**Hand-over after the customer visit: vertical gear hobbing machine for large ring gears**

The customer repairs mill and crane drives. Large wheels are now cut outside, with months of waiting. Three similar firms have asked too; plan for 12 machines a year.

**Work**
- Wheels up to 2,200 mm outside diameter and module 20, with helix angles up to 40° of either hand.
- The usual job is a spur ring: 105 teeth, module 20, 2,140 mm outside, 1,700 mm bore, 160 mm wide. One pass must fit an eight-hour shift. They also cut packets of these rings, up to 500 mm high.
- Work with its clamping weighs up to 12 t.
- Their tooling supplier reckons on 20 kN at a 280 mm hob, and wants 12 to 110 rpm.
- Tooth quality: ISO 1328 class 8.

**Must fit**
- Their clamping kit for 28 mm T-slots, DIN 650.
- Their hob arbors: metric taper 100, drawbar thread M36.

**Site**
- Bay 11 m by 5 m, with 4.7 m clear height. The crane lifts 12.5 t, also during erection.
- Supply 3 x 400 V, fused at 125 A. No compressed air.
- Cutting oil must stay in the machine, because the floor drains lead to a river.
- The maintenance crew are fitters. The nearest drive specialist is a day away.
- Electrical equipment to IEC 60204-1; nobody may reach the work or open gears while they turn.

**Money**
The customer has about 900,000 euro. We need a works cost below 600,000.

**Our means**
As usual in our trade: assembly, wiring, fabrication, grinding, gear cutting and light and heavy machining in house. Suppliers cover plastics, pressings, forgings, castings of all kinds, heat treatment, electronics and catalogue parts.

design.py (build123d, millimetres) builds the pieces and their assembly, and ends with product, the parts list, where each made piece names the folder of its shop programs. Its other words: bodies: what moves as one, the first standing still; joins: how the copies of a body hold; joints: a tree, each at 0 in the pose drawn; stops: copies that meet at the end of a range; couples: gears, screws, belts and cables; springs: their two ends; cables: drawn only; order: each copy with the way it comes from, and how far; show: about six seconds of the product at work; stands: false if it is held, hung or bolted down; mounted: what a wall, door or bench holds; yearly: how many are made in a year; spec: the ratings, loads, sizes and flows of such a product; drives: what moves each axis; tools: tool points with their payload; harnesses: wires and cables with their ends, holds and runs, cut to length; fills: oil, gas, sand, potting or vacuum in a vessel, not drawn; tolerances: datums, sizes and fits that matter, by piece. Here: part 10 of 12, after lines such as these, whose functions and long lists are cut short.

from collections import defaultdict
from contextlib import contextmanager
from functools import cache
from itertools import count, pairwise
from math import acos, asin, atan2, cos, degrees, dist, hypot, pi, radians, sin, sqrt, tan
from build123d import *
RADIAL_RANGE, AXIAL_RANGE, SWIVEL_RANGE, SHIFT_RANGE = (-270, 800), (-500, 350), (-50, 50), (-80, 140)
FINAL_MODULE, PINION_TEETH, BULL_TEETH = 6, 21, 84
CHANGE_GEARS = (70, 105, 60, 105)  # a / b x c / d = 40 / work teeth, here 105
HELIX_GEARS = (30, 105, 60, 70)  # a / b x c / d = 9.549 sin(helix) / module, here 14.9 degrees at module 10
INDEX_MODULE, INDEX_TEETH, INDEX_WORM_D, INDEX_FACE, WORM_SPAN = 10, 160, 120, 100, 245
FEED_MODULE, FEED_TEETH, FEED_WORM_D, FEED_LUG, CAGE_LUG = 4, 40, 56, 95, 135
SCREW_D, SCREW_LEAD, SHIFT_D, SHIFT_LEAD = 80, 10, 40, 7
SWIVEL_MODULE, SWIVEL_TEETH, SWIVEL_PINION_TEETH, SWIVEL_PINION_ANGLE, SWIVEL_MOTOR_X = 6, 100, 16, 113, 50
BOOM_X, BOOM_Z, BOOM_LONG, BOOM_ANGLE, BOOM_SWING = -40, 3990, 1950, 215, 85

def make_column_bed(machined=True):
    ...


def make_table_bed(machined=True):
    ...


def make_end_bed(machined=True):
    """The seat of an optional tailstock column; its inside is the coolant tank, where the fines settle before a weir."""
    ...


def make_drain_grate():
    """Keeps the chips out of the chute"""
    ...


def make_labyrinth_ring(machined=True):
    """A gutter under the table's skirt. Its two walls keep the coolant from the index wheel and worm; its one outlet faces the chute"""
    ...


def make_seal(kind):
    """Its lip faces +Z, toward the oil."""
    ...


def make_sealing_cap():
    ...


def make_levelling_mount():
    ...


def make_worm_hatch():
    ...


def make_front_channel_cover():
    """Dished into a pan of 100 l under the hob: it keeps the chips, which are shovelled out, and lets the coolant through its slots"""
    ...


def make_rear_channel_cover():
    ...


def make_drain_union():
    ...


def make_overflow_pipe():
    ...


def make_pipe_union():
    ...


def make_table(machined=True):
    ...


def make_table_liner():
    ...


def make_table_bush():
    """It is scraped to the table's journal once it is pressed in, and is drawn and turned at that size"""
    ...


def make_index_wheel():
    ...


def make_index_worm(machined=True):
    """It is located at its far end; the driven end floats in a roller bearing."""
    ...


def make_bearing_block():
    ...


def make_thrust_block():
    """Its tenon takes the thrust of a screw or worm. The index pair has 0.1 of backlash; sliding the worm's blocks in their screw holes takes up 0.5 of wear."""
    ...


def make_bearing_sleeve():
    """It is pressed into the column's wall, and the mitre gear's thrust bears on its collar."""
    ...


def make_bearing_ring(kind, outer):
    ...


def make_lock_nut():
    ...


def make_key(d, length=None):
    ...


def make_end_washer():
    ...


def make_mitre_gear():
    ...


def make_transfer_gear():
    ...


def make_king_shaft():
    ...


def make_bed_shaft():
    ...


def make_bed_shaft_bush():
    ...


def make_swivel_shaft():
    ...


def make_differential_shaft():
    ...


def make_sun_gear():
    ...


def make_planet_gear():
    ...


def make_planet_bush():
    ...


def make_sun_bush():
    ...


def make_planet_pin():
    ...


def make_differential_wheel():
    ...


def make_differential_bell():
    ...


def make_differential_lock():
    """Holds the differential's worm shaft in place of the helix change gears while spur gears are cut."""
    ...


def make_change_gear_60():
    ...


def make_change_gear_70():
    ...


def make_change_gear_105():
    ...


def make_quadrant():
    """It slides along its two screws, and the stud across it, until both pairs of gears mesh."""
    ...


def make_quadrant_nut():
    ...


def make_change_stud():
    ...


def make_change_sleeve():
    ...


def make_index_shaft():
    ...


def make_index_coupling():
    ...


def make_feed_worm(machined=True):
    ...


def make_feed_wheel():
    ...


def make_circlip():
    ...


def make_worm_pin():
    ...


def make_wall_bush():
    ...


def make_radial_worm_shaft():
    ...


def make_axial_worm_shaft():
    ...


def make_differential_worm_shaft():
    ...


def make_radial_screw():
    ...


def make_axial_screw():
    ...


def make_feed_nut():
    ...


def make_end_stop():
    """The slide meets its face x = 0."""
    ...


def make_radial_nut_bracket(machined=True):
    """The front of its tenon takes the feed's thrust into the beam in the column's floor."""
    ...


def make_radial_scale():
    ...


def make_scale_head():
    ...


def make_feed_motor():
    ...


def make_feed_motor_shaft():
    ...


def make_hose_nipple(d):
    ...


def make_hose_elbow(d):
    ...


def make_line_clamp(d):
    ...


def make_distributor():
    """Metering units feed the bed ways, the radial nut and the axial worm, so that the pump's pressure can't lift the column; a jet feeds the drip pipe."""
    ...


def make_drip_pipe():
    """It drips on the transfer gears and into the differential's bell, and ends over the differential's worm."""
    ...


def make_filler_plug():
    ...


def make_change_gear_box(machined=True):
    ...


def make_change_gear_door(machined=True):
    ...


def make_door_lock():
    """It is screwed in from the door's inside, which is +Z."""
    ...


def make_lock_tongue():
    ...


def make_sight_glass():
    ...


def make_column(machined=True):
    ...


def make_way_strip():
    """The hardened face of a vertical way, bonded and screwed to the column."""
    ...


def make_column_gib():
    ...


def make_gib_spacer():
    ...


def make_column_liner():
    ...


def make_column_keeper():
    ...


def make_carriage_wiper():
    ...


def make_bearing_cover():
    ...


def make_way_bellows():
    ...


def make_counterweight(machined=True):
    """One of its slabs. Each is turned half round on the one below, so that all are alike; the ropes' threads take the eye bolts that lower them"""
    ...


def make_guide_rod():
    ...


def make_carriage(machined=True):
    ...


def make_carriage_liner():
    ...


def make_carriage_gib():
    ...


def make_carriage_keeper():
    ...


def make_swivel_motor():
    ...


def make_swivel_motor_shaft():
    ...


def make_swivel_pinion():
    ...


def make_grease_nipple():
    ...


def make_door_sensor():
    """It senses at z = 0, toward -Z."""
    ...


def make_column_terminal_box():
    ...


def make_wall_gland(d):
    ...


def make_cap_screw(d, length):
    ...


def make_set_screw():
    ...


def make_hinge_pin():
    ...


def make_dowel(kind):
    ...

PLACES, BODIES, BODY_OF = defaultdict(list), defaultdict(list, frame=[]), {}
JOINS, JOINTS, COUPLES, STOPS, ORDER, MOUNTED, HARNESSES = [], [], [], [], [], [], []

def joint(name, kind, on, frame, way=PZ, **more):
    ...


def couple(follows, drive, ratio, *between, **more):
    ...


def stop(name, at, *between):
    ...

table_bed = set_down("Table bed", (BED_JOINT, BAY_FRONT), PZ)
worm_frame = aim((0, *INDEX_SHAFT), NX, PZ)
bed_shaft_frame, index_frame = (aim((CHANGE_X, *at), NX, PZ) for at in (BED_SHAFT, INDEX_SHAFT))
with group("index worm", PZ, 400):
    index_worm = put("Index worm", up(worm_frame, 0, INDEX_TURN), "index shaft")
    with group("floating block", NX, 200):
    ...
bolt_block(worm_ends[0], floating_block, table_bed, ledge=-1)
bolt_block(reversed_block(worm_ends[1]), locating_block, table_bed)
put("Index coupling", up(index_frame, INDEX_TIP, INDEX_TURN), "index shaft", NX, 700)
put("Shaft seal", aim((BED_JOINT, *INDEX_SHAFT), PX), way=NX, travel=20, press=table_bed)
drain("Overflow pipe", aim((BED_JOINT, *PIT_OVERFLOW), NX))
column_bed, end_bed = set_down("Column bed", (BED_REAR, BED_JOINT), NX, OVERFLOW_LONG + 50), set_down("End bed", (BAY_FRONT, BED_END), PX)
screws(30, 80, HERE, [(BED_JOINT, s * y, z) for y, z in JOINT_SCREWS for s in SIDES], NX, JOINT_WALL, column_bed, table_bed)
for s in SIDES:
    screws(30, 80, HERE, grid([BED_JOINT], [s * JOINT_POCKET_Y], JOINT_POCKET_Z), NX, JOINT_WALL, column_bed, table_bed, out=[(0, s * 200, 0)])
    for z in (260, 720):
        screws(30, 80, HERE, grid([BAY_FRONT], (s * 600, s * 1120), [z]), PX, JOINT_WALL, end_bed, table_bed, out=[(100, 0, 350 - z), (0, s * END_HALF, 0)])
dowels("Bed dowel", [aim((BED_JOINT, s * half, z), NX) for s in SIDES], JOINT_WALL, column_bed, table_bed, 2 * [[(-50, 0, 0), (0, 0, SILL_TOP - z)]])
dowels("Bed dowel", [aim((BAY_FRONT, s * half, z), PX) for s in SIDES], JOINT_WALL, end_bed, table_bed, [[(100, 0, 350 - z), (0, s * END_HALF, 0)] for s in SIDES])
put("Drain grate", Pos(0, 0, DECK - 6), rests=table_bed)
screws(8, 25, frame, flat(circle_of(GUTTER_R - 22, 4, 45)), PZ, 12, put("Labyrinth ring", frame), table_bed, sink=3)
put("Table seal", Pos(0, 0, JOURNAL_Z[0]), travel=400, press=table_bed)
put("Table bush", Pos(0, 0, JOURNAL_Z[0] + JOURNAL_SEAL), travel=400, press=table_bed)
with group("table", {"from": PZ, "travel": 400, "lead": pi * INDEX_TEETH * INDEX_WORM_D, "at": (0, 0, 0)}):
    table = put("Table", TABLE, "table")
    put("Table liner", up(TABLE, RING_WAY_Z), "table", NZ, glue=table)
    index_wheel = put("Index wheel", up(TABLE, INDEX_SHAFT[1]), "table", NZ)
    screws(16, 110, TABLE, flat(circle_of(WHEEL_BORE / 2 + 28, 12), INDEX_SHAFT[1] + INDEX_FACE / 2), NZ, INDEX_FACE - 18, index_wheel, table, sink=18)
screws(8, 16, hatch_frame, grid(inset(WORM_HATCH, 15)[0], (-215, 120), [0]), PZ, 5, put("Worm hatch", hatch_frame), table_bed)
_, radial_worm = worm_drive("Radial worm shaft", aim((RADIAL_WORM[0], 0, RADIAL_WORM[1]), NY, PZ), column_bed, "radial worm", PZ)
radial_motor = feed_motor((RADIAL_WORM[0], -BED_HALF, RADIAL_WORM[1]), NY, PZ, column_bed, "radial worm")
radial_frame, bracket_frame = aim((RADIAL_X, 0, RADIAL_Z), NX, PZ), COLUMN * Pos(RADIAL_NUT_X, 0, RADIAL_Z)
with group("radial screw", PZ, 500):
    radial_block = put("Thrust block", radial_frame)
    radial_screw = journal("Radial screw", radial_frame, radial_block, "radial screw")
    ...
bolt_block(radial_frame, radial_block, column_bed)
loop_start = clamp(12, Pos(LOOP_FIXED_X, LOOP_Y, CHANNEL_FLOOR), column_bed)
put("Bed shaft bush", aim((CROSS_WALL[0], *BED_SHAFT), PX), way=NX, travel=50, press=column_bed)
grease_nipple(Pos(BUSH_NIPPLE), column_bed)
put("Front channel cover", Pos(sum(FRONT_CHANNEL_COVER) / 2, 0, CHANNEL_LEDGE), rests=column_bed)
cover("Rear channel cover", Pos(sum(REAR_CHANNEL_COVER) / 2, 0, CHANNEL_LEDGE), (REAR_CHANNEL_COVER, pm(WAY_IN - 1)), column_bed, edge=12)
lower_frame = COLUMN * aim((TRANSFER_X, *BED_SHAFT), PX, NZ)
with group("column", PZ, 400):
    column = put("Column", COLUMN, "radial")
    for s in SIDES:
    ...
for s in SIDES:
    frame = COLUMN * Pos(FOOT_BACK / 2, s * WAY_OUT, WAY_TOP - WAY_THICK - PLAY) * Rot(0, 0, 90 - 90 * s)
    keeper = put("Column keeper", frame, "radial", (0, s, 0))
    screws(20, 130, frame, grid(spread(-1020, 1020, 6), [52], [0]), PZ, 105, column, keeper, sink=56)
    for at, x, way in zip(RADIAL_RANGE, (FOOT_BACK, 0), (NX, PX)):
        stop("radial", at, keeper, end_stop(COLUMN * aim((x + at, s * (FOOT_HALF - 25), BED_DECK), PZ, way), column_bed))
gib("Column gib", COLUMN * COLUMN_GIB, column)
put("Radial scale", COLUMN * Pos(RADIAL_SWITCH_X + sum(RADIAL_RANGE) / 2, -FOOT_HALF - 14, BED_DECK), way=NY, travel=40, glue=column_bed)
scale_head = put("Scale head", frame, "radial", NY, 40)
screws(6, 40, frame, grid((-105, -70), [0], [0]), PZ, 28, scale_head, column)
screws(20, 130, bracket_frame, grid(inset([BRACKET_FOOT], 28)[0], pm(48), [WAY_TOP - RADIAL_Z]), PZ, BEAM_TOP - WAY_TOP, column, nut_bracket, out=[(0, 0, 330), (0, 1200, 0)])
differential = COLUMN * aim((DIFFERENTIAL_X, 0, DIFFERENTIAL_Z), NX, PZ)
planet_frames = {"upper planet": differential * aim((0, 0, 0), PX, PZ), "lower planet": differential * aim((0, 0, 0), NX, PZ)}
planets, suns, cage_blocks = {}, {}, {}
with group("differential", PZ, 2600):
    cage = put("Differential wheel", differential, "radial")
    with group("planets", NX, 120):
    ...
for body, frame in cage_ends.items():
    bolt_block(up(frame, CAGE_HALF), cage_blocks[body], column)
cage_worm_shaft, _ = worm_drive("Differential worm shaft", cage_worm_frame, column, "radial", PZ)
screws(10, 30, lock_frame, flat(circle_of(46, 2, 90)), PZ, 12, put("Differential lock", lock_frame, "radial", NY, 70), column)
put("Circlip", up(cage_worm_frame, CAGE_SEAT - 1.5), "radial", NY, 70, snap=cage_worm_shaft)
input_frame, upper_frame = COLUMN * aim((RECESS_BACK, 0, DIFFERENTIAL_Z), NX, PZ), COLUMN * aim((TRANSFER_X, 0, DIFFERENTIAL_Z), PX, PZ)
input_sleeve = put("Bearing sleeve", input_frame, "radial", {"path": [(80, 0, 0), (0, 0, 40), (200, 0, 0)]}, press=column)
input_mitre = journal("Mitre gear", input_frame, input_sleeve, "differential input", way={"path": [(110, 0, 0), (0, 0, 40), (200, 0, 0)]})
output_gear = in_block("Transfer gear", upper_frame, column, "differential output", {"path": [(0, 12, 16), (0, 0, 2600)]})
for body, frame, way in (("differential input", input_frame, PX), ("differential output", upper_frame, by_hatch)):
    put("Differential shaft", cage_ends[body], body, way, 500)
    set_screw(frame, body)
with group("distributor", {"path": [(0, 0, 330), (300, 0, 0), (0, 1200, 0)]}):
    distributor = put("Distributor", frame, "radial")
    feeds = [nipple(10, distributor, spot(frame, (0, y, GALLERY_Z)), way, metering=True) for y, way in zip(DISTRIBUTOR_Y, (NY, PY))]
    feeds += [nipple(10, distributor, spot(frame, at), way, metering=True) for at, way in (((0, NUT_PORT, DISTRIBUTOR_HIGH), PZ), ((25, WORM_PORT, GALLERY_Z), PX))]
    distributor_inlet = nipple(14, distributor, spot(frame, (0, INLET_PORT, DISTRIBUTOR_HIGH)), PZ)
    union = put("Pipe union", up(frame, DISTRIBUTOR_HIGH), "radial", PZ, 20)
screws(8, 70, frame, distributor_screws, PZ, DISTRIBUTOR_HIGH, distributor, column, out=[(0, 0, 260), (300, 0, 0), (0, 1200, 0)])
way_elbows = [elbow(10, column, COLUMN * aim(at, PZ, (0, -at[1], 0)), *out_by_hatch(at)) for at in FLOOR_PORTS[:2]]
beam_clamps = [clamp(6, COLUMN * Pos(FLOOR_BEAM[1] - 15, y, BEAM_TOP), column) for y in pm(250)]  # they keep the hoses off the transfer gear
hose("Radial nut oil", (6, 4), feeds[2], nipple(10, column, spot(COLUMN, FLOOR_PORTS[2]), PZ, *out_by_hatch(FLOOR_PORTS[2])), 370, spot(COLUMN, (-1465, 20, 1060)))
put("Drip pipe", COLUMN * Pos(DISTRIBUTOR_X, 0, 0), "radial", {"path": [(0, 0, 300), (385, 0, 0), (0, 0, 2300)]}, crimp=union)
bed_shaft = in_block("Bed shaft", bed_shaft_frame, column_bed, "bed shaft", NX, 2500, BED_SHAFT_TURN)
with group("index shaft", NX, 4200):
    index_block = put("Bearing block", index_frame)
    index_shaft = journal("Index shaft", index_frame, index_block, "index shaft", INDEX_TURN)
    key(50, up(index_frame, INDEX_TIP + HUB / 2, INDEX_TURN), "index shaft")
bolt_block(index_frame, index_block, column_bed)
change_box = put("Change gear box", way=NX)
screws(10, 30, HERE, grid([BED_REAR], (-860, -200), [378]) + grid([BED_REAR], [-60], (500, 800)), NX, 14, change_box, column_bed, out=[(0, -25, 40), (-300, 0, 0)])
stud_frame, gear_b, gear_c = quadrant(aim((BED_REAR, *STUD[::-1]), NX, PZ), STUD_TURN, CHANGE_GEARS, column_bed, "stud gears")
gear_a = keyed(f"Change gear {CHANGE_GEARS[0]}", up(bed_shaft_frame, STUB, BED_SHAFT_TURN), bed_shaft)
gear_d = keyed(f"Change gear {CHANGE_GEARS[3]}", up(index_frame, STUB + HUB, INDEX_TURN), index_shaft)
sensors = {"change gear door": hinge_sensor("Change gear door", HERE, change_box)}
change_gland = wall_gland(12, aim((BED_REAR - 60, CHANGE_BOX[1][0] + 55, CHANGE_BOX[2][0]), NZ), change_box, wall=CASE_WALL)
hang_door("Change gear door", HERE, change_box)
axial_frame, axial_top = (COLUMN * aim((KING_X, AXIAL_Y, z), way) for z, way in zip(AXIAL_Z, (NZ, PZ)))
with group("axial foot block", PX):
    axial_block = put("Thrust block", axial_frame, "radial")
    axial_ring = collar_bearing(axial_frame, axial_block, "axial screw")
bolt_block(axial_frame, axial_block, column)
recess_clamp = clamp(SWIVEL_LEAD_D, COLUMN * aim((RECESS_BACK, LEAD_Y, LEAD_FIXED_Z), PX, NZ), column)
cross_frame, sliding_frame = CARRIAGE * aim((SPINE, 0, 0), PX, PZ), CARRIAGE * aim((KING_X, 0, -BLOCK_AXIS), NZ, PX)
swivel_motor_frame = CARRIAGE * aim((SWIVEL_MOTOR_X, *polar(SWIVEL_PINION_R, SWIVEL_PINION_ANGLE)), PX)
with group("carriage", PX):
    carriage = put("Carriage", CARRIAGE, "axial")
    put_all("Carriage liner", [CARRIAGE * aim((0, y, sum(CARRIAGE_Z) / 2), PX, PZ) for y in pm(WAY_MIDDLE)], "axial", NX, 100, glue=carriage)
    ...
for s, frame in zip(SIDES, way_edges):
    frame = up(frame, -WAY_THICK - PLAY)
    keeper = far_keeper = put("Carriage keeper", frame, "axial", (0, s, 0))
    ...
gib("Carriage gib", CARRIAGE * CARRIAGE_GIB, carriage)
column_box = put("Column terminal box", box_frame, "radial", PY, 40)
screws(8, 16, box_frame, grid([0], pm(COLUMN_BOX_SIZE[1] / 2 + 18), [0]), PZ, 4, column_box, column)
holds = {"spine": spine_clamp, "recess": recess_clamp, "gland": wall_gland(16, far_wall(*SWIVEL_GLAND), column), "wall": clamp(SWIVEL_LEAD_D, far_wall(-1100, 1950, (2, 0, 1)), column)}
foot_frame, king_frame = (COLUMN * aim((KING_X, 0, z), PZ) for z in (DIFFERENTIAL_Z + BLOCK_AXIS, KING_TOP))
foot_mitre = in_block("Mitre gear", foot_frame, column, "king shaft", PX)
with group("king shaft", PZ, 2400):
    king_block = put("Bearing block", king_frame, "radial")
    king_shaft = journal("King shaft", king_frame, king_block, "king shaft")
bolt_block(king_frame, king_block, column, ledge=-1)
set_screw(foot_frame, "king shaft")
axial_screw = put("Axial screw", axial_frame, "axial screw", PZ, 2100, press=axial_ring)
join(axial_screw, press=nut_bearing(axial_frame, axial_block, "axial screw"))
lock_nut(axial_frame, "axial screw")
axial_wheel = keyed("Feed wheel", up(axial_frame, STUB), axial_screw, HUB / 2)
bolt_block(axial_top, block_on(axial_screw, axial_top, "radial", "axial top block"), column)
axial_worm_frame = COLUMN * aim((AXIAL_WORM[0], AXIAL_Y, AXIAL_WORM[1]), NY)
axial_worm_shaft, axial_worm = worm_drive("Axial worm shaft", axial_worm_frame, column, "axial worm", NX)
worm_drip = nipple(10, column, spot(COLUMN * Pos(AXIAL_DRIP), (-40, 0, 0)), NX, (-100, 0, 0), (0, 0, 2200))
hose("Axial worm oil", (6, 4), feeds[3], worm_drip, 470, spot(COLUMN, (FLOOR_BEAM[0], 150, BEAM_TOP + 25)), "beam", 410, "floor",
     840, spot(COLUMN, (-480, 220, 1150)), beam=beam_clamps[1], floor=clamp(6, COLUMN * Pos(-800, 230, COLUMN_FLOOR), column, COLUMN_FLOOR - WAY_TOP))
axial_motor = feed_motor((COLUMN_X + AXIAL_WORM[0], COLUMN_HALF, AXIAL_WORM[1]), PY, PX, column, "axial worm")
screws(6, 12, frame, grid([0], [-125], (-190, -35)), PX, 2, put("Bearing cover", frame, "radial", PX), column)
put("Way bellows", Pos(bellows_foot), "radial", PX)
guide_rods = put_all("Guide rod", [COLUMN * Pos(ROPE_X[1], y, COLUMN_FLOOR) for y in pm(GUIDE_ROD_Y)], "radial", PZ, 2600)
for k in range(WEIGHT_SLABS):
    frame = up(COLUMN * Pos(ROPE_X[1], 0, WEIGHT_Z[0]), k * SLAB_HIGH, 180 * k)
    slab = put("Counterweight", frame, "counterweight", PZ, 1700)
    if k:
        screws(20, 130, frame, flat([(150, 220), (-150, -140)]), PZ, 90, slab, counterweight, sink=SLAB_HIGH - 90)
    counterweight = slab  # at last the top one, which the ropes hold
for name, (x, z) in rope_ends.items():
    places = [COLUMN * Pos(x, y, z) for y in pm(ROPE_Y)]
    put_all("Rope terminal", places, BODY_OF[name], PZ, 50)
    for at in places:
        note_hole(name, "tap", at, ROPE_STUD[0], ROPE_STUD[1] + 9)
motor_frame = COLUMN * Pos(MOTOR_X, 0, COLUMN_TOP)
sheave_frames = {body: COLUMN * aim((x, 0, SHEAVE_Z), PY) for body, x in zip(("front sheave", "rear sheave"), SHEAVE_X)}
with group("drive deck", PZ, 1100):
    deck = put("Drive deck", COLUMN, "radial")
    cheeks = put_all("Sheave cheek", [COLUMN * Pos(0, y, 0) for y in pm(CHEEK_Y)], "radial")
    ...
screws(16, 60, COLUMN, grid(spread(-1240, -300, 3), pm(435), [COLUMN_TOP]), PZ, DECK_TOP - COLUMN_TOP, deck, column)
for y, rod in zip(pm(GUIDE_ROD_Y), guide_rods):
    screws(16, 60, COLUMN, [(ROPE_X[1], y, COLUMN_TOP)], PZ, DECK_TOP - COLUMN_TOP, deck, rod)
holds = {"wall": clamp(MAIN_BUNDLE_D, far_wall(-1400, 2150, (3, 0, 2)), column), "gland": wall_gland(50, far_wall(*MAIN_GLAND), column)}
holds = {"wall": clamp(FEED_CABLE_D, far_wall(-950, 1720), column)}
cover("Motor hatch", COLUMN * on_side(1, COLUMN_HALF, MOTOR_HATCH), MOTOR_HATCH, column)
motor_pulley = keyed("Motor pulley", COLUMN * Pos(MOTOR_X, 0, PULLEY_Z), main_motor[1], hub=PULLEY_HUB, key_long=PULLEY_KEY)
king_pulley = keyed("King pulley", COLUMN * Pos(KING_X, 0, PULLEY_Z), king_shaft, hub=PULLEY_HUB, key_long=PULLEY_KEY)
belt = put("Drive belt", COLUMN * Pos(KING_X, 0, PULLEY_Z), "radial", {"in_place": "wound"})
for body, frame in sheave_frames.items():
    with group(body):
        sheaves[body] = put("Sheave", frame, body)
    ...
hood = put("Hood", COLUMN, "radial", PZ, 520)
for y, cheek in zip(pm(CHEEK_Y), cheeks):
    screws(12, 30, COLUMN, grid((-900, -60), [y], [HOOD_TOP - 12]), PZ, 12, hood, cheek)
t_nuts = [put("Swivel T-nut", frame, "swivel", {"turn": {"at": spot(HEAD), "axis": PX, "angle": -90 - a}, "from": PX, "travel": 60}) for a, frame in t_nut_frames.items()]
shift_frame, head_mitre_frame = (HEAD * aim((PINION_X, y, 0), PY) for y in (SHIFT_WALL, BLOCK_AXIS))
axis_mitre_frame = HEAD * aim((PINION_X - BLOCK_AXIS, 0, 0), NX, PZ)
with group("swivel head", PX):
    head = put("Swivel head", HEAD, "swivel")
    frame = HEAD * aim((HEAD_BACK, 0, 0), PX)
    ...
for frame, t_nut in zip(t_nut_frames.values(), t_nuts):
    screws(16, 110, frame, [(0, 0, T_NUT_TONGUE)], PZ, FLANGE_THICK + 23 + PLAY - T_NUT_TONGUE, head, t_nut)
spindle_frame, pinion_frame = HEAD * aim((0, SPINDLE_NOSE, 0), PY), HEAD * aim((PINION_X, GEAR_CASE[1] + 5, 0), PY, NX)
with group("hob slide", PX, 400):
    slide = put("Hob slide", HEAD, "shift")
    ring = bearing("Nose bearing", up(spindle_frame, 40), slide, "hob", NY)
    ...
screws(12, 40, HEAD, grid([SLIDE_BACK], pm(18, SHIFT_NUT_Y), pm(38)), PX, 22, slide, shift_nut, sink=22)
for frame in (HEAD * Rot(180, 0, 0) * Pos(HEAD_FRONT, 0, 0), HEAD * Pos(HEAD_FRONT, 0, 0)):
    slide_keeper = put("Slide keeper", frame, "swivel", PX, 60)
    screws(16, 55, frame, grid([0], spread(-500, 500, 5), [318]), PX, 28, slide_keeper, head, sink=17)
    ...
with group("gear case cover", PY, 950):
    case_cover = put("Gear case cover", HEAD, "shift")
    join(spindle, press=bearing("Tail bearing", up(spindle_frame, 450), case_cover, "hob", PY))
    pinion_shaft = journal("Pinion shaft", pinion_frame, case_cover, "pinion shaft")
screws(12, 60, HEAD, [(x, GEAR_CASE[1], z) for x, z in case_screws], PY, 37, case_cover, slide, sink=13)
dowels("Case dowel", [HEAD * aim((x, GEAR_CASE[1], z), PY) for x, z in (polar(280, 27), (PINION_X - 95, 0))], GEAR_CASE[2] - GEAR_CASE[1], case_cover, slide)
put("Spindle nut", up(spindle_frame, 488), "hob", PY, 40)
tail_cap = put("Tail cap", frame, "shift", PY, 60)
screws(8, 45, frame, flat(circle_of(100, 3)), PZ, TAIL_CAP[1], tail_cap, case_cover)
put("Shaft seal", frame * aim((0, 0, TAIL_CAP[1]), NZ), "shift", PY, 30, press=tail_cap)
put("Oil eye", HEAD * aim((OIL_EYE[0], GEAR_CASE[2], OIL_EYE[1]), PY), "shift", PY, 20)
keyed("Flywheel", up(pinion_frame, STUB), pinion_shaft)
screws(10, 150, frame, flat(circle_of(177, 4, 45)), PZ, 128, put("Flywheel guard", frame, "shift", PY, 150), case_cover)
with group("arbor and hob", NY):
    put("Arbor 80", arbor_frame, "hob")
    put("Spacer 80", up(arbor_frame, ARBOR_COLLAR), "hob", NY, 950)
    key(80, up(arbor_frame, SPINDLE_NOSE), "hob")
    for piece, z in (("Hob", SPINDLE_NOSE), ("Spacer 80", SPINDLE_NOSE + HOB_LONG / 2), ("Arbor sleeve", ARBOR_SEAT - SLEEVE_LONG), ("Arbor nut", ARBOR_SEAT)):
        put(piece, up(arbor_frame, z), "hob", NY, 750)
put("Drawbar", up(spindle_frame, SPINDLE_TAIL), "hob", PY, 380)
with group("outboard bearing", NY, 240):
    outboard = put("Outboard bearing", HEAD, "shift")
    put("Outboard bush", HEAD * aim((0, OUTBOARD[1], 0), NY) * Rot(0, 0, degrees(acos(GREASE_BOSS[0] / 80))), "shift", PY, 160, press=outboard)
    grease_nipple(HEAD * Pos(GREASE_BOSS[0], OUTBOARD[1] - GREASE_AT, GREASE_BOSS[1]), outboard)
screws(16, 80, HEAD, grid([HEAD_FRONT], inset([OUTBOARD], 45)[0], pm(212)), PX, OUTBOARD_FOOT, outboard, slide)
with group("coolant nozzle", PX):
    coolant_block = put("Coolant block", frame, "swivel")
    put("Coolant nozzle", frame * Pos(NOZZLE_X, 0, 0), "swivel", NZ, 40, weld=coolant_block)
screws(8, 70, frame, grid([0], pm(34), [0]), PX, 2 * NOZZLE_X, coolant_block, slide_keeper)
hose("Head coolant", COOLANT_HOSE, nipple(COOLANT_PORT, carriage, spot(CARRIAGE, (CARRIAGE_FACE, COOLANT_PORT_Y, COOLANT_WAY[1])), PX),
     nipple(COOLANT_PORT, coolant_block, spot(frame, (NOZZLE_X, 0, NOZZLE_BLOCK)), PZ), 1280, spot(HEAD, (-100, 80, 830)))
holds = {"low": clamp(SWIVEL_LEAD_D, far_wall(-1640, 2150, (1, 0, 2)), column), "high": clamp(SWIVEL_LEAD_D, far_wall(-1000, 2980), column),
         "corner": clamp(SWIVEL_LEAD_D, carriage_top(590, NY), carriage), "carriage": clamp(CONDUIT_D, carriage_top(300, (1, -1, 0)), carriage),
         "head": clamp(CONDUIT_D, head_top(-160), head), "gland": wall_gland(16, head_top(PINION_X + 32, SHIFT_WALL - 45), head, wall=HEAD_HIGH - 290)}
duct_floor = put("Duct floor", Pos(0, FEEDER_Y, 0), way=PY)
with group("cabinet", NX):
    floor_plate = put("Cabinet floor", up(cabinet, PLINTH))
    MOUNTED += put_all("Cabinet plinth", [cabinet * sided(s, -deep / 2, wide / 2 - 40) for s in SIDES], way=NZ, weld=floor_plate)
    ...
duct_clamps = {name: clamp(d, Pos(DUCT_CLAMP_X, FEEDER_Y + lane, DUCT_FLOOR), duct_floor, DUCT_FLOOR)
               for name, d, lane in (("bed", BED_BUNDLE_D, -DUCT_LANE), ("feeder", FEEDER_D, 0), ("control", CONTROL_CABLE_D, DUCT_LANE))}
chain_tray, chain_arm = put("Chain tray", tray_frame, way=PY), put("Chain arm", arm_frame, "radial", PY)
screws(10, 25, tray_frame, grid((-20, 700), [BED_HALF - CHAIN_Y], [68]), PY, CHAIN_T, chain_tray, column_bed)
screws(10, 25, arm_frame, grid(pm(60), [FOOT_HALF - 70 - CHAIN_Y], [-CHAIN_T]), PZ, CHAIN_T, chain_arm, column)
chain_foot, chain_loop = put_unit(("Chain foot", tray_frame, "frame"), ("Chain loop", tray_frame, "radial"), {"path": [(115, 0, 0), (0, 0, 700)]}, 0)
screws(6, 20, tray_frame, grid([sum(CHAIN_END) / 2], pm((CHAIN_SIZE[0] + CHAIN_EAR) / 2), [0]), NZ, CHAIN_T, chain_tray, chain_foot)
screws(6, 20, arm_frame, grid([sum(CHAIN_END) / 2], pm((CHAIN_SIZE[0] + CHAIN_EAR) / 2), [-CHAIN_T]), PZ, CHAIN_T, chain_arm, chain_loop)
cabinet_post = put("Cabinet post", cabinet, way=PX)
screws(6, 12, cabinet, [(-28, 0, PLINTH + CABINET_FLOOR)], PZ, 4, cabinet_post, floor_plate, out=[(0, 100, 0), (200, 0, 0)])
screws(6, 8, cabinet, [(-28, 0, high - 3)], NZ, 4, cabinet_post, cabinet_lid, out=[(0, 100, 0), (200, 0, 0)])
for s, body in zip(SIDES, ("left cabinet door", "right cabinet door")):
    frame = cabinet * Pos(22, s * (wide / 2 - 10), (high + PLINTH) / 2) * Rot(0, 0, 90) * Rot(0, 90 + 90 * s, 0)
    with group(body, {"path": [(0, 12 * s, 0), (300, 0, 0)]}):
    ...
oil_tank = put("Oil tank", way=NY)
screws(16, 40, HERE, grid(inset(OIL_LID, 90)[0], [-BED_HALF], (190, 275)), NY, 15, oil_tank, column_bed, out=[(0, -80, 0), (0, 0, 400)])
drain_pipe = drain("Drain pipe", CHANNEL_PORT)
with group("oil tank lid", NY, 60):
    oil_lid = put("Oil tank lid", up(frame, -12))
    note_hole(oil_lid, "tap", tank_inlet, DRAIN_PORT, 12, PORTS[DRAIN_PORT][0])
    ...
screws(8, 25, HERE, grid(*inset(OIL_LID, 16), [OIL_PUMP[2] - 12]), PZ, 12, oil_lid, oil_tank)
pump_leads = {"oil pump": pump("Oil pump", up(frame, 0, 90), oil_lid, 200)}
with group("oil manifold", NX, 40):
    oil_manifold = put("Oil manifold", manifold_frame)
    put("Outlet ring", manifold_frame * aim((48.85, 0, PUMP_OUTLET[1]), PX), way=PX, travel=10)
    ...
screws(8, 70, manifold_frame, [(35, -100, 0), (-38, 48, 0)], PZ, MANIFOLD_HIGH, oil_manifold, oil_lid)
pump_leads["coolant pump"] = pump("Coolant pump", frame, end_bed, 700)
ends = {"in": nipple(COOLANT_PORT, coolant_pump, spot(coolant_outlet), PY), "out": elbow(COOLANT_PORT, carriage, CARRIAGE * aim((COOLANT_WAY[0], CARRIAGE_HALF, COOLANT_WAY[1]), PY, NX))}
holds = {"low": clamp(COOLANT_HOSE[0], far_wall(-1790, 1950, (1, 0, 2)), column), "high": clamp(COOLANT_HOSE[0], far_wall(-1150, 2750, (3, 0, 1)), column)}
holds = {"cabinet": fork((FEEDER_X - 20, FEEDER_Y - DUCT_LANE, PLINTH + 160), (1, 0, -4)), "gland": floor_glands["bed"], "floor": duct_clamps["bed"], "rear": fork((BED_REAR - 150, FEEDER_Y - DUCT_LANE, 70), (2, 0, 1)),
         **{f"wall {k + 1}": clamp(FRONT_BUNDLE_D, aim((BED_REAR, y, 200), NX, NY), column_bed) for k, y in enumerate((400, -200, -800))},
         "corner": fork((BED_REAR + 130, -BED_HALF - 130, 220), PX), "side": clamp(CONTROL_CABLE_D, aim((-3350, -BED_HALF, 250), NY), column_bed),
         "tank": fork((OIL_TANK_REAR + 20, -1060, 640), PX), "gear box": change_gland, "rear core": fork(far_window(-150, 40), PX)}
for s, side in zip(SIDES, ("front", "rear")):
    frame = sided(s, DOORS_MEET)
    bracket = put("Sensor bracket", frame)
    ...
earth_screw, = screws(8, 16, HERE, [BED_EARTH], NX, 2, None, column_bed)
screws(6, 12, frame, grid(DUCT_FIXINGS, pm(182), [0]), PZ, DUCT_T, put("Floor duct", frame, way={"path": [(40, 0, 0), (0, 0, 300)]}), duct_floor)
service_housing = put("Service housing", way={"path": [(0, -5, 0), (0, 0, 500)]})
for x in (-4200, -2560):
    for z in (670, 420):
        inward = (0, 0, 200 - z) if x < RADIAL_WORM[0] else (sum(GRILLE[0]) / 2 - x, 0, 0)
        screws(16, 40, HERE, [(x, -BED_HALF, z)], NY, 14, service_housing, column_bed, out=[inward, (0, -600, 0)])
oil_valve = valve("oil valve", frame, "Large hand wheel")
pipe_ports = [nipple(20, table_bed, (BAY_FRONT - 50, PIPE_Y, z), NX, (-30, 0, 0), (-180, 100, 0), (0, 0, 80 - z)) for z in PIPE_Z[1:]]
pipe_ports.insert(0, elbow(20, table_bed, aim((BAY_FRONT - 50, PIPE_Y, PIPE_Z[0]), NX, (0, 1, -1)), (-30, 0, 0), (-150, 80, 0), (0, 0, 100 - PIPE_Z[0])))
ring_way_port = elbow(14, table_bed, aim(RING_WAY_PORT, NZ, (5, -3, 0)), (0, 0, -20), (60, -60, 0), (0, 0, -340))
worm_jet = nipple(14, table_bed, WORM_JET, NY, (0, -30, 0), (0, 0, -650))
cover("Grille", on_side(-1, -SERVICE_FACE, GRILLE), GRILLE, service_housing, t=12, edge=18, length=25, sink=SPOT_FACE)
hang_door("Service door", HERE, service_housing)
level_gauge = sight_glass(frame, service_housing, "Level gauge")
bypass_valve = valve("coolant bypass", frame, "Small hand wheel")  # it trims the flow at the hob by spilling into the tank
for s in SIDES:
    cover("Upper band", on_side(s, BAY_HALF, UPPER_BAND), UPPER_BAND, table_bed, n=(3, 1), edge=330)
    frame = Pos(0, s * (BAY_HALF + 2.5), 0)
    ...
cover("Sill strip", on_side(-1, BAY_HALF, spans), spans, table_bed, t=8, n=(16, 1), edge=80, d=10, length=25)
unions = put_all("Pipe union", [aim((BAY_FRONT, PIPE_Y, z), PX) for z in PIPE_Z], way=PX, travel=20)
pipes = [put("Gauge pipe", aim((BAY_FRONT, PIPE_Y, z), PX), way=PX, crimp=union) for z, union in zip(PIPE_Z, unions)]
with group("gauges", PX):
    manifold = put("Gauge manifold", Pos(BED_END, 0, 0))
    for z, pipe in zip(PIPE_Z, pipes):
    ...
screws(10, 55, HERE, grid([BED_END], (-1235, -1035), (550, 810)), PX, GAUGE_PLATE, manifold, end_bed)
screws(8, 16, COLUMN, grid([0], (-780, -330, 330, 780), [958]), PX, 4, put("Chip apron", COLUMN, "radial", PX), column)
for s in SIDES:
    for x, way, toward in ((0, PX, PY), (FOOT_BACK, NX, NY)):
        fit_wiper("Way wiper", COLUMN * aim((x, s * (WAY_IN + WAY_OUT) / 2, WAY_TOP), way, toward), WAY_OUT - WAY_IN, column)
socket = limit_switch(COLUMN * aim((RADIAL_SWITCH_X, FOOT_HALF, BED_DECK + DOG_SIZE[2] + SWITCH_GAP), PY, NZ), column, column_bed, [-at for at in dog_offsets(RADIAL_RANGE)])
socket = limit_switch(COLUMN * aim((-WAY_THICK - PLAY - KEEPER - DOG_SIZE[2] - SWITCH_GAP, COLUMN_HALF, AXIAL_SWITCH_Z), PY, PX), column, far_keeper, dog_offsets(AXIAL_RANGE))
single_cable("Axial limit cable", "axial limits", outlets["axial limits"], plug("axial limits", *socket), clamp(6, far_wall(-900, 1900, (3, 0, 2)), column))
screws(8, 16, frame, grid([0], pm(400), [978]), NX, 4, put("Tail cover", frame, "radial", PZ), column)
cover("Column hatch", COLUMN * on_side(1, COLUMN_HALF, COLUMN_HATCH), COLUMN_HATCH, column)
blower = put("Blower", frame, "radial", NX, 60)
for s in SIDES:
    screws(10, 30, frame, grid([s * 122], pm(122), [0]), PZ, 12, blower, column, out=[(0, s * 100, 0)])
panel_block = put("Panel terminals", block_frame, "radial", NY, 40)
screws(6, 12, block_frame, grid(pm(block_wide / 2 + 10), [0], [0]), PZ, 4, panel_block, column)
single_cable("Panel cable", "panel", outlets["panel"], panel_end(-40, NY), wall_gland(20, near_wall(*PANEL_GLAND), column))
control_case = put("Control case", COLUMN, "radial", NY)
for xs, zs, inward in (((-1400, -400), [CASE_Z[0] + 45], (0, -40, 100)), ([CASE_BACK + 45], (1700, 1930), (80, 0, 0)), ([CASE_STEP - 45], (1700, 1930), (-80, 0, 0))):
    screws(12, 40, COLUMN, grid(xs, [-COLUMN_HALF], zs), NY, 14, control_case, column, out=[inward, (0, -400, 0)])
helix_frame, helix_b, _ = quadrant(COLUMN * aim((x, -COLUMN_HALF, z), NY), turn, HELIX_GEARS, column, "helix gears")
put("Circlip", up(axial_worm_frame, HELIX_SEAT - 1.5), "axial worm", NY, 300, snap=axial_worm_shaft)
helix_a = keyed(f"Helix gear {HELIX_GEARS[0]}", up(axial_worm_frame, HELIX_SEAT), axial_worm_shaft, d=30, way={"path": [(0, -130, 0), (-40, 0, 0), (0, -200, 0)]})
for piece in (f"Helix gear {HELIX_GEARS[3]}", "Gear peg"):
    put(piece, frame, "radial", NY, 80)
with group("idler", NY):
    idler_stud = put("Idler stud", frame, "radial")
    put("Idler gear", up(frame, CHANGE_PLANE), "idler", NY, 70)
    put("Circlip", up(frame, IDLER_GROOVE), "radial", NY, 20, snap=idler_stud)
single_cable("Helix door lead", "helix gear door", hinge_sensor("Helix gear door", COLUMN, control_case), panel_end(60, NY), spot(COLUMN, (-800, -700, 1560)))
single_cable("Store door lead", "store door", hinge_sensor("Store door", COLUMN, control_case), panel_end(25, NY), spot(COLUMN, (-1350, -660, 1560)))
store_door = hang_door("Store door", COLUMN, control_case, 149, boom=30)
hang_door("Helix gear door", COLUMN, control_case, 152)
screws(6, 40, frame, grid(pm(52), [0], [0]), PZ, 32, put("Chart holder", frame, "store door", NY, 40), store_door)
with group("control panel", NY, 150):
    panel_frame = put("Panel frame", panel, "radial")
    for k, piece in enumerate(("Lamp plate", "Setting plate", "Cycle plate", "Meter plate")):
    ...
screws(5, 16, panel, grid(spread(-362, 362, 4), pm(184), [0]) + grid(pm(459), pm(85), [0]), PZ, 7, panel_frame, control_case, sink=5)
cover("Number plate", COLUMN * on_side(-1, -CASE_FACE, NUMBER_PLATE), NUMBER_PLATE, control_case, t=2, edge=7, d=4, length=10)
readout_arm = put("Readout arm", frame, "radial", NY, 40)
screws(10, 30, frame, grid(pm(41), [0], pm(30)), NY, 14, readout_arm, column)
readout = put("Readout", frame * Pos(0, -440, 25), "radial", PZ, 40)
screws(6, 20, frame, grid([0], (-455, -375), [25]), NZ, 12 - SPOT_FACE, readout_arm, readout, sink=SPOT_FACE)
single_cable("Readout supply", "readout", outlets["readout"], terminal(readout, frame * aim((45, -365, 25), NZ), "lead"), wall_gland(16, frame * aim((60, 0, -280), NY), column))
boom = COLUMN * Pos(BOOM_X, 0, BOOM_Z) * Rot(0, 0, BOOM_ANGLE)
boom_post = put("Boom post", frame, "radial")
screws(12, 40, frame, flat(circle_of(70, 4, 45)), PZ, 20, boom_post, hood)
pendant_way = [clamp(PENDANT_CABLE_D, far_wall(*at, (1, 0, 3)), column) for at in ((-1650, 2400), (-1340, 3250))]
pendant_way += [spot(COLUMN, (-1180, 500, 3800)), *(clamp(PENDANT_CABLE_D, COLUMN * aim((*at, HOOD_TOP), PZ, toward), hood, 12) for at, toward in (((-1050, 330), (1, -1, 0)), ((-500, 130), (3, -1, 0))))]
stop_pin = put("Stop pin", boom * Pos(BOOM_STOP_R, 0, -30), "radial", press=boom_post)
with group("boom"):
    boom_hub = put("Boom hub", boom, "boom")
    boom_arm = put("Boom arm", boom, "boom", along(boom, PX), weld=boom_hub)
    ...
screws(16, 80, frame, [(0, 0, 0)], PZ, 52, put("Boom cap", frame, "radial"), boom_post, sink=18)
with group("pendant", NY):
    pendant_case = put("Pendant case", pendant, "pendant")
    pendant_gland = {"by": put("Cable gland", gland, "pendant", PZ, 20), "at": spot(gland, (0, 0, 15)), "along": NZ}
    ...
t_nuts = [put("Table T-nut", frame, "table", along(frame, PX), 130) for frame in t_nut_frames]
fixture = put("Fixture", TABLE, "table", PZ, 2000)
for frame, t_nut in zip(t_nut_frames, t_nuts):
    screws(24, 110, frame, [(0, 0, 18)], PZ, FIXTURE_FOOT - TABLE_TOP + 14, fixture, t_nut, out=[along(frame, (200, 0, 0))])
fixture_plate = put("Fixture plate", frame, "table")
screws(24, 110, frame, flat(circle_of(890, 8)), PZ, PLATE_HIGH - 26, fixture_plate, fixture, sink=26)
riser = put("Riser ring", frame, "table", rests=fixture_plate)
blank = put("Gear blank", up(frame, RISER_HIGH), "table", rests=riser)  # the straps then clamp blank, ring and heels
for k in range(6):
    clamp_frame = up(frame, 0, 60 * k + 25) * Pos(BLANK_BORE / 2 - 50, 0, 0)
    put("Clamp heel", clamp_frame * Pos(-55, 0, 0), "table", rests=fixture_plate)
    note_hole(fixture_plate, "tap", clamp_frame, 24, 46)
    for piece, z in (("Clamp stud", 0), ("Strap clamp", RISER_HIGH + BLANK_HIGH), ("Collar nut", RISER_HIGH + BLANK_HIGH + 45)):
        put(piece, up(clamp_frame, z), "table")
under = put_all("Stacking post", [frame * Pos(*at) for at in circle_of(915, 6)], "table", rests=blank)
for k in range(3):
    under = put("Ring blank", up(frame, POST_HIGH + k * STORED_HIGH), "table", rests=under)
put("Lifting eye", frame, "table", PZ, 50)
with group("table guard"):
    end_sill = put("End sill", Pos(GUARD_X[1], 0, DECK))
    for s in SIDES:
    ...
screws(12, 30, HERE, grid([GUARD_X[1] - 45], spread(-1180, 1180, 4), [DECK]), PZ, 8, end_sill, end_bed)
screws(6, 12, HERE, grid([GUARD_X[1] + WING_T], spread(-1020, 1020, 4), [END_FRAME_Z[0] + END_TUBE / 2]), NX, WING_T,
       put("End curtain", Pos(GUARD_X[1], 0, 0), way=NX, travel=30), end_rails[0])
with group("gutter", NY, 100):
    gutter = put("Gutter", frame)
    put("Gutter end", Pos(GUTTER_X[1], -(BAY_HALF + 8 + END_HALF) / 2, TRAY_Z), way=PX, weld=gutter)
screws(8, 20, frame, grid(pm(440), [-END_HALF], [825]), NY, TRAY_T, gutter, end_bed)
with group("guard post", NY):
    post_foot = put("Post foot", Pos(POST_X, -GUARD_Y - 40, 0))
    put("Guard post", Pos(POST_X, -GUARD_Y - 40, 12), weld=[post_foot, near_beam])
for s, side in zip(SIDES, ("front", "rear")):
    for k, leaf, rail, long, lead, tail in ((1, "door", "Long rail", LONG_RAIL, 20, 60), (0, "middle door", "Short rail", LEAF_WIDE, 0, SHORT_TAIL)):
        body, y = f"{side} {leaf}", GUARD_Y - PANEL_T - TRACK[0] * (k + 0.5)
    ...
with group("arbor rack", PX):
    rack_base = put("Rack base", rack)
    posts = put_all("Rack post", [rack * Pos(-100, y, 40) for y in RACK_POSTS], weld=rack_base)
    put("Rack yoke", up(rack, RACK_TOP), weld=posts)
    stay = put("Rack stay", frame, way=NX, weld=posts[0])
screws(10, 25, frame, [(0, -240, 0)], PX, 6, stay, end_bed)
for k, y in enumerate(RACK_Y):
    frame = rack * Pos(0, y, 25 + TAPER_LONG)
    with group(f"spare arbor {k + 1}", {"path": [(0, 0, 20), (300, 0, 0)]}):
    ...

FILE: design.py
for name, on, frame, drive, ratio, between in (
    ("pinion shaft", "shift", pinion_frame, "hob", -BULL_TEETH / PINION_TEETH, (pinion_shaft, bull_gear)),
    ("head mitre", "swivel", head_mitre_frame, "pinion shaft", 1, (head_mitre, pinion_shaft)),
    ("axis mitre", "swivel", axis_mitre_frame, "head mitre", -1, (axis_mitre, head_mitre)),
    ("swivel shaft", "axial", cross_frame, "axis mitre", -1, (swivel_shaft, axis_mitre)),
    ("sliding mitre", "axial", sliding_frame, "swivel shaft", -1, (sliding_mitre, cross_mitre)),
    ("king shaft", "radial", king_frame, "sliding mitre", -1, (king_shaft, sliding_mitre)),
    ("differential input", "radial", input_frame, "king shaft", -1, (input_mitre, foot_mitre)),
    *((body, "radial", frame, "differential input", 1, (planets[body], suns["differential input"])) for body, frame in planet_frames.items()),
    ("differential output", "radial", differential, "upper planet", -1, (suns["differential output"], planets["upper planet"])),
    ("sliding gear", "radial", lower_frame, "differential output", 1, (sliding_gear, output_gear)),
    ("bed shaft", "frame", bed_shaft_frame, "sliding gear", -1, (bed_shaft, sliding_gear)),
    ("stud gears", "frame", stud_frame, "bed shaft", -CHANGE_GEARS[0] / CHANGE_GEARS[1], (gear_b, gear_a)),
    ("index shaft", "frame", worm_frame, "stud gears", -CHANGE_GEARS[2] / CHANGE_GEARS[3], (gear_d, gear_c)),
    ("radial screw", "frame", radial_frame, "radial", 360 / SCREW_LEAD, (radial_screw, radial_nut)),
    ("radial worm", "frame", PLACES["Radial worm shaft"][0], "radial screw", -FEED_TEETH, (radial_worm, radial_wheel)),
    ("axial screw", "radial", axial_frame, "axial", 360 / SCREW_LEAD, (axial_screw, axial_nut)),
    ("axial worm", "radial", axial_worm_frame, "axial screw", FEED_TEETH, (axial_worm, axial_wheel)),
    ("helix gears", "radial", helix_frame, "axial worm", -HELIX_GEARS[0] / HELIX_GEARS[1], (helix_b, helix_a)),
    ("swivel pinion", "axial", swivel_motor_frame, "swivel", -SWIVEL_TEETH / SWIVEL_PINION_TEETH, (swivel_pinion, swivel_gear)),
    ("shift screw", "swivel", shift_frame, "shift", -360 / SHIFT_LEAD, (shift_screw, shift_nut)),
):
    joint(name, "hinge", on, frame)
    couple(name, drive, ratio, *between)
couple("table", "index shaft", 1 / INDEX_TEETH, index_wheel, index_worm)
joint("main motor", "hinge", "radial", motor_frame)  # it drives the train; the couples are listed from the hob backward
couple("main motor", "king shaft", None, motor_pulley, king_pulley, belt=belt)
joint("counterweight", "slide", "radial", PLACES["Counterweight"][0], range=(-AXIAL_RANGE[1], -AXIAL_RANGE[0]))
COUPLES.append({"follows": "counterweight", "drive": "axial", "ratio": -1, "cable": True})
for body, frame in sheave_frames.items():
    joint(body, "hinge", "radial", frame)
joint("boom", "hinge", "radial", boom, range=(0, BOOM_SWING))
for at in (0, BOOM_SWING):
    stop("boom", at, boom_hub, stop_pin)
boom_tip = boom * Pos(BOOM_LONG - 40, 0, 0)
joint("pendant", "ball", "boom", boom_tip, slack=True)


if __name__ == "__main__":
    assembly = Compound(children=[
        *[at * make_table_bed() for at in PLACES["Table bed"]],  # Table bed
        *[at * make_levelling_mount() for at in PLACES["Levelling mount"]],  # Levelling mount
        *[at * make_index_worm() for at in PLACES["Index worm"]],  # Index worm
        *[at * make_bearing_block() for at in PLACES["Bearing block"]],  # Bearing block
        *[at * make_bearing_ring("Roller bearing", outer=True) for at in PLACES["Roller bearing outer"]],  # Roller bearing outer
        *[at * make_bearing_ring("Roller bearing", outer=False) for at in PLACES["Roller bearing inner"]],  # Roller bearing inner
        *[at * make_lock_nut() for at in PLACES["Lock nut"]],  # Lock nut
        *[at * make_thrust_block() for at in PLACES["Thrust block"]],  # Thrust block
        *[at * make_bearing_ring("Taper bearing", outer=True) for at in PLACES["Taper bearing outer"]],  # Taper bearing outer
        *[at * make_bearing_ring("Taper bearing", outer=False) for at in PLACES["Taper bearing inner"]],  # Taper bearing inner
        *[at * make_key(50) for at in PLACES["Key 50"]],  # Key 50
        *[at * make_cap_screw(16, 160) for at in PLACES["Cap screw M16x160"]],  # Cap screw M16x160
        *[at * make_cap_screw(16, 55) for at in PLACES["Cap screw M16x55"]],  # Cap screw M16x55
        *[at * make_index_coupling() for at in PLACES["Index coupling"]],  # Index coupling
        *[at * make_seal("Shaft seal") for at in PLACES["Shaft seal"]],  # Shaft seal
        *[at * make_drain_union() for at in PLACES["Drain union"]],  # Drain union
        *[at * make_overflow_pipe() for at in PLACES["Overflow pipe"]],  # Overflow pipe
        *[at * make_dowel("Bed dowel") for at in PLACES["Bed dowel"]],  # Bed dowel
        *[at * make_column_bed() for at in PLACES["Column bed"]],  # Column bed
        *[at * make_end_bed() for at in PLACES["End bed"]],  # End bed
        *[at * make_cap_screw(30, 80) for at in PLACES["Cap screw M30x80"]],  # Cap screw M30x80
        *[at * make_drain_grate() for at in PLACES["Drain grate"]],  # Drain grate
        *[at * make_labyrinth_ring() for at in PLACES["Labyrinth ring"]],  # Labyrinth ring
        *[at * make_cap_screw(8, 25) for at in PLACES["Cap screw M8x25"]],  # Cap screw M8x25
        *[at * make_seal("Table seal") for at in PLACES["Table seal"]],  # Table seal
        *[at * make_table_bush() for at in PLACES["Table bush"]],  # Table bush
        *[at * make_table() for at in PLACES["Table"]],  # Table
        *[at * make_table_liner() for at in PLACES["Table liner"]],  # Table liner
        *[at * make_index_wheel() for at in PLACES["Index wheel"]],  # Index wheel
        *[at * make_cap_screw(16, 110) for at in PLACES["Cap screw M16x110"]],  # Cap screw M16x110
        *[at * make_worm_hatch() for at in PLACES["Worm hatch"]],  # Worm hatch
        *[at * make_cap_screw(8, 16) for at in PLACES["Cap screw M8x16"]],  # Cap screw M8x16
        *[at * make_bearing_ring("Worm bearing", outer=True) for at in PLACES["Worm bearing outer"]],  # Worm bearing outer
        *[at * make_bearing_ring("Worm bearing", outer=False) for at in PLACES["Worm bearing inner"]],  # Worm bearing inner
        *[at * make_feed_worm() for at in PLACES["Feed worm"]],  # Feed worm
        *[at * make_radial_worm_shaft() for at in PLACES["Radial worm shaft"]],  # Radial worm shaft
        *[at * make_key(30) for at in PLACES["Key 30"]],  # Key 30
        *[at * make_circlip() for at in PLACES["Circlip"]],  # Circlip
        *[at * make_worm_pin() for at in PLACES["Worm pin"]],  # Worm pin
        *[at * make_seal("Worm shaft seal") for at in PLACES["Worm shaft seal"]],  # Worm shaft seal
        *[at * make_sealing_cap() for at in PLACES["Sealing cap"]],  # Sealing cap
        *[at * make_feed_motor() for at in PLACES["Feed motor"]],  # Feed motor
        *[at * make_feed_motor_shaft() for at in PLACES["Feed motor shaft"]],  # Feed motor shaft
        *[at * make_cap_screw(10, 30) for at in PLACES["Cap screw M10x30"]],  # Cap screw M10x30
        *[at * make_radial_screw() for at in PLACES["Radial screw"]],  # Radial screw
        *[at * make_feed_wheel() for at in PLACES["Feed wheel"]],  # Feed wheel
        *[at * make_end_washer() for at in PLACES["End washer"]],  # End washer
        *[at * make_cap_screw(12, 30) for at in PLACES["Cap screw M12x30"]],  # Cap screw M12x30
        *[at * make_radial_nut_bracket() for at in PLACES["Radial nut bracket"]],  # Radial nut bracket
        *[at * make_feed_nut() for at in PLACES["Feed nut"]],  # Feed nut
        *[at * make_cap_screw(10, 40) for at in PLACES["Cap screw M10x40"]],  # Cap screw M10x40
        *[at * make_line_clamp(12) for at in PLACES["Line clamp 12"]],  # Line clamp 12
        *[at * make_bed_shaft_bush() for at in PLACES["Bed shaft bush"]],  # Bed shaft bush
        *[at * make_grease_nipple() for at in PLACES["Grease nipple"]],  # Grease nipple
        *[at * make_front_channel_cover() for at in PLACES["Front channel cover"]],  # Front channel cover
        *[at * make_rear_channel_cover() for at in PLACES["Rear channel cover"]],  # Rear channel cover
        *[at * make_column() for at in PLACES["Column"]],  # Column
        *[at * make_way_strip() for at in PLACES["Way strip"]],  # Way strip
        *[at * make_column_liner() for at in PLACES["Column liner"]],  # Column liner
        *[at * make_transfer_gear() for at in PLACES["Transfer gear"]],  # Transfer gear
        *[at * make_column_keeper() for at in PLACES["Column keeper"]],  # Column keeper
        *[at * make_cap_screw(20, 130) for at in PLACES["Cap screw M20x130"]],  # Cap screw M20x130
        *[at * make_end_stop() for at in PLACES["End stop"]],  # End stop
        *[at * make_cap_screw(12, 60) for at in PLACES["Cap screw M12x60"]],  # Cap screw M12x60
        *[at * make_column_gib() for at in PLACES["Column gib"]],  # Column gib
        *[at * make_gib_spacer() for at in PLACES["Gib spacer"]],  # Gib spacer
        *[at * make_radial_scale() for at in PLACES["Radial scale"]],  # Radial scale
        *[at * make_scale_head() for at in PLACES["Scale head"]],  # Scale head
        *[at * make_cap_screw(6, 40) for at in PLACES["Cap screw M6x40"]],  # Cap screw M6x40
        *[at * make_differential_wheel() for at in PLACES["Differential wheel"]],  # Differential wheel
        *[at * make_planet_pin() for at in PLACES["Planet pin"]],  # Planet pin
        *[at * make_planet_gear() for at in PLACES["Planet gear"]],  # Planet gear
        *[at * make_planet_bush() for at in PLACES["Planet bush"]],  # Planet bush
        *[at * make_sun_gear() for at in PLACES["Sun gear"]],  # Sun gear
        *[at * make_differential_bell() for at in PLACES["Differential bell"]],  # Differential bell
        *[at * make_sun_bush() for at in PLACES["Sun bush"]],  # Sun bush
        *[at * make_cap_screw(8, 80) for at in PLACES["Cap screw M8x80"]],  # Cap screw M8x80
        *[at * make_differential_worm_shaft() for at in PLACES["Differential worm shaft"]],  # Differential worm shaft
        *[at * make_wall_bush() for at in PLACES["Wall bush"]],  # Wall bush
        *[at * make_differential_lock() for at in PLACES["Differential lock"]],  # Differential lock
        *[at * make_bearing_sleeve() for at in PLACES["Bearing sleeve"]],  # Bearing sleeve
        *[at * make_mitre_gear() for at in PLACES["Mitre gear"]],  # Mitre gear
        *[at * make_differential_shaft() for at in PLACES["Differential shaft"]],  # Differential shaft
        *[at * make_set_screw() for at in PLACES["Set screw"]],  # Set screw
        *[at * make_distributor() for at in PLACES["Distributor"]],  # Distributor
        *[at * make_hose_nipple(10) for at in PLACES["Metering unit"]],  # Metering unit
        *[at * make_hose_nipple(14) for at in PLACES["Hose nipple M14"]],  # Hose nipple M14
        *[at * make_pipe_union() for at in PLACES["Pipe union"]],  # Pipe union
        *[at * make_cap_screw(8, 70) for at in PLACES["Cap screw M8x70"]],  # Cap screw M8x70
        *[at * make_hose_elbow(10) for at in PLACES["Hose elbow M10"]],  # Hose elbow M10
        *[at * make_line_clamp(6) for at in PLACES["Line clamp 6"]],  # Line clamp 6
        *[at * make_hose_nipple(10) for at in PLACES["Hose nipple M10"]],  # Hose nipple M10
        *[at * make_drip_pipe() for at in PLACES["Drip pipe"]],  # Drip pipe
        *[at * make_bed_shaft() for at in PLACES["Bed shaft"]],  # Bed shaft
        *[at * make_index_shaft() for at in PLACES["Index shaft"]],  # Index shaft
        *[at * make_change_gear_box() for at in PLACES["Change gear box"]],  # Change gear box
        *[at * make_quadrant() for at in PLACES["Quadrant"]],  # Quadrant
        *[at * make_quadrant_nut() for at in PLACES["Quadrant nut"]],  # Quadrant nut
        *[at * make_change_stud() for at in PLACES["Change stud"]],  # Change stud
        *[at * make_change_sleeve() for at in PLACES["Change sleeve"]],  # Change sleeve
        *[at * make_change_gear_105() for at in PLACES["Change gear 105"]],  # Change gear 105
        *[at * make_change_gear_60() for at in PLACES["Change gear 60"]],  # Change gear 60
        *[at * make_change_gear_70() for at in PLACES["Change gear 70"]],  # Change gear 70
        *[at * make_door_sensor() for at in PLACES["Door sensor"]],  # Door sensor
        *[at * make_wall_gland(12) for at in PLACES["Cable gland M12"]],  # Cable gland M12
        *[at * make_change_gear_door() for at in PLACES["Change gear door"]],  # Change gear door
        *[at * make_door_lock() for at in PLACES["Door lock"]],  # Door lock
        *[at * make_lock_tongue() for at in PLACES["Lock tongue"]],  # Lock tongue
        *[at * make_hinge_pin() for at in PLACES["Hinge pin"]],  # Hinge pin
        *[at * make_line_clamp(8) for at in PLACES["Line clamp 8"]],  # Line clamp 8
        *[at * make_carriage() for at in PLACES["Carriage"]],  # Carriage
        *[at * make_carriage_liner() for at in PLACES["Carriage liner"]],  # Carriage liner
        *[at * make_swivel_shaft() for at in PLACES["Swivel shaft"]],  # Swivel shaft
        *[at * make_swivel_motor() for at in PLACES["Swivel motor"]],  # Swivel motor
        *[at * make_swivel_motor_shaft() for at in PLACES["Swivel motor shaft"]],  # Swivel motor shaft
        *[at * make_swivel_pinion() for at in PLACES["Swivel pinion"]],  # Swivel pinion
        *[at * make_sight_glass() for at in PLACES["Sight glass"]],  # Sight glass
        *[at * make_cap_screw(6, 20) for at in PLACES["Cap screw M6x20"]],  # Cap screw M6x20
        *[at * make_filler_plug() for at in PLACES["Filler plug"]],  # Filler plug
        *[at * make_carriage_keeper() for at in PLACES["Carriage keeper"]],  # Carriage keeper
        *[at * make_carriage_wiper() for at in PLACES["Carriage wiper"]],  # Carriage wiper
        *[at * make_carriage_gib() for at in PLACES["Carriage gib"]],  # Carriage gib
        *[at * make_column_terminal_box() for at in PLACES["Column terminal box"]],  # Column terminal box
        *[at * make_wall_gland(16) for at in PLACES["Cable gland M16"]],  # Cable gland M16
        *[at * make_king_shaft() for at in PLACES["King shaft"]],  # King shaft
        *[at * make_axial_screw() for at in PLACES["Axial screw"]],  # Axial screw
        *[at * make_axial_worm_shaft() for at in PLACES["Axial worm shaft"]],  # Axial worm shaft
        *[at * make_bearing_cover() for at in PLACES["Bearing cover"]],  # Bearing cover
        *[at * make_cap_screw(6, 12) for at in PLACES["Cap screw M6x12"]],  # Cap screw M6x12
        *[at * make_way_bellows() for at in PLACES["Way bellows"]],  # Way bellows
        *[at * make_guide_rod() for at in PLACES["Guide rod"]],  # Guide rod
        *[at * make_counterweight() for at in PLACES["Counterweight"]],  # Counterweight
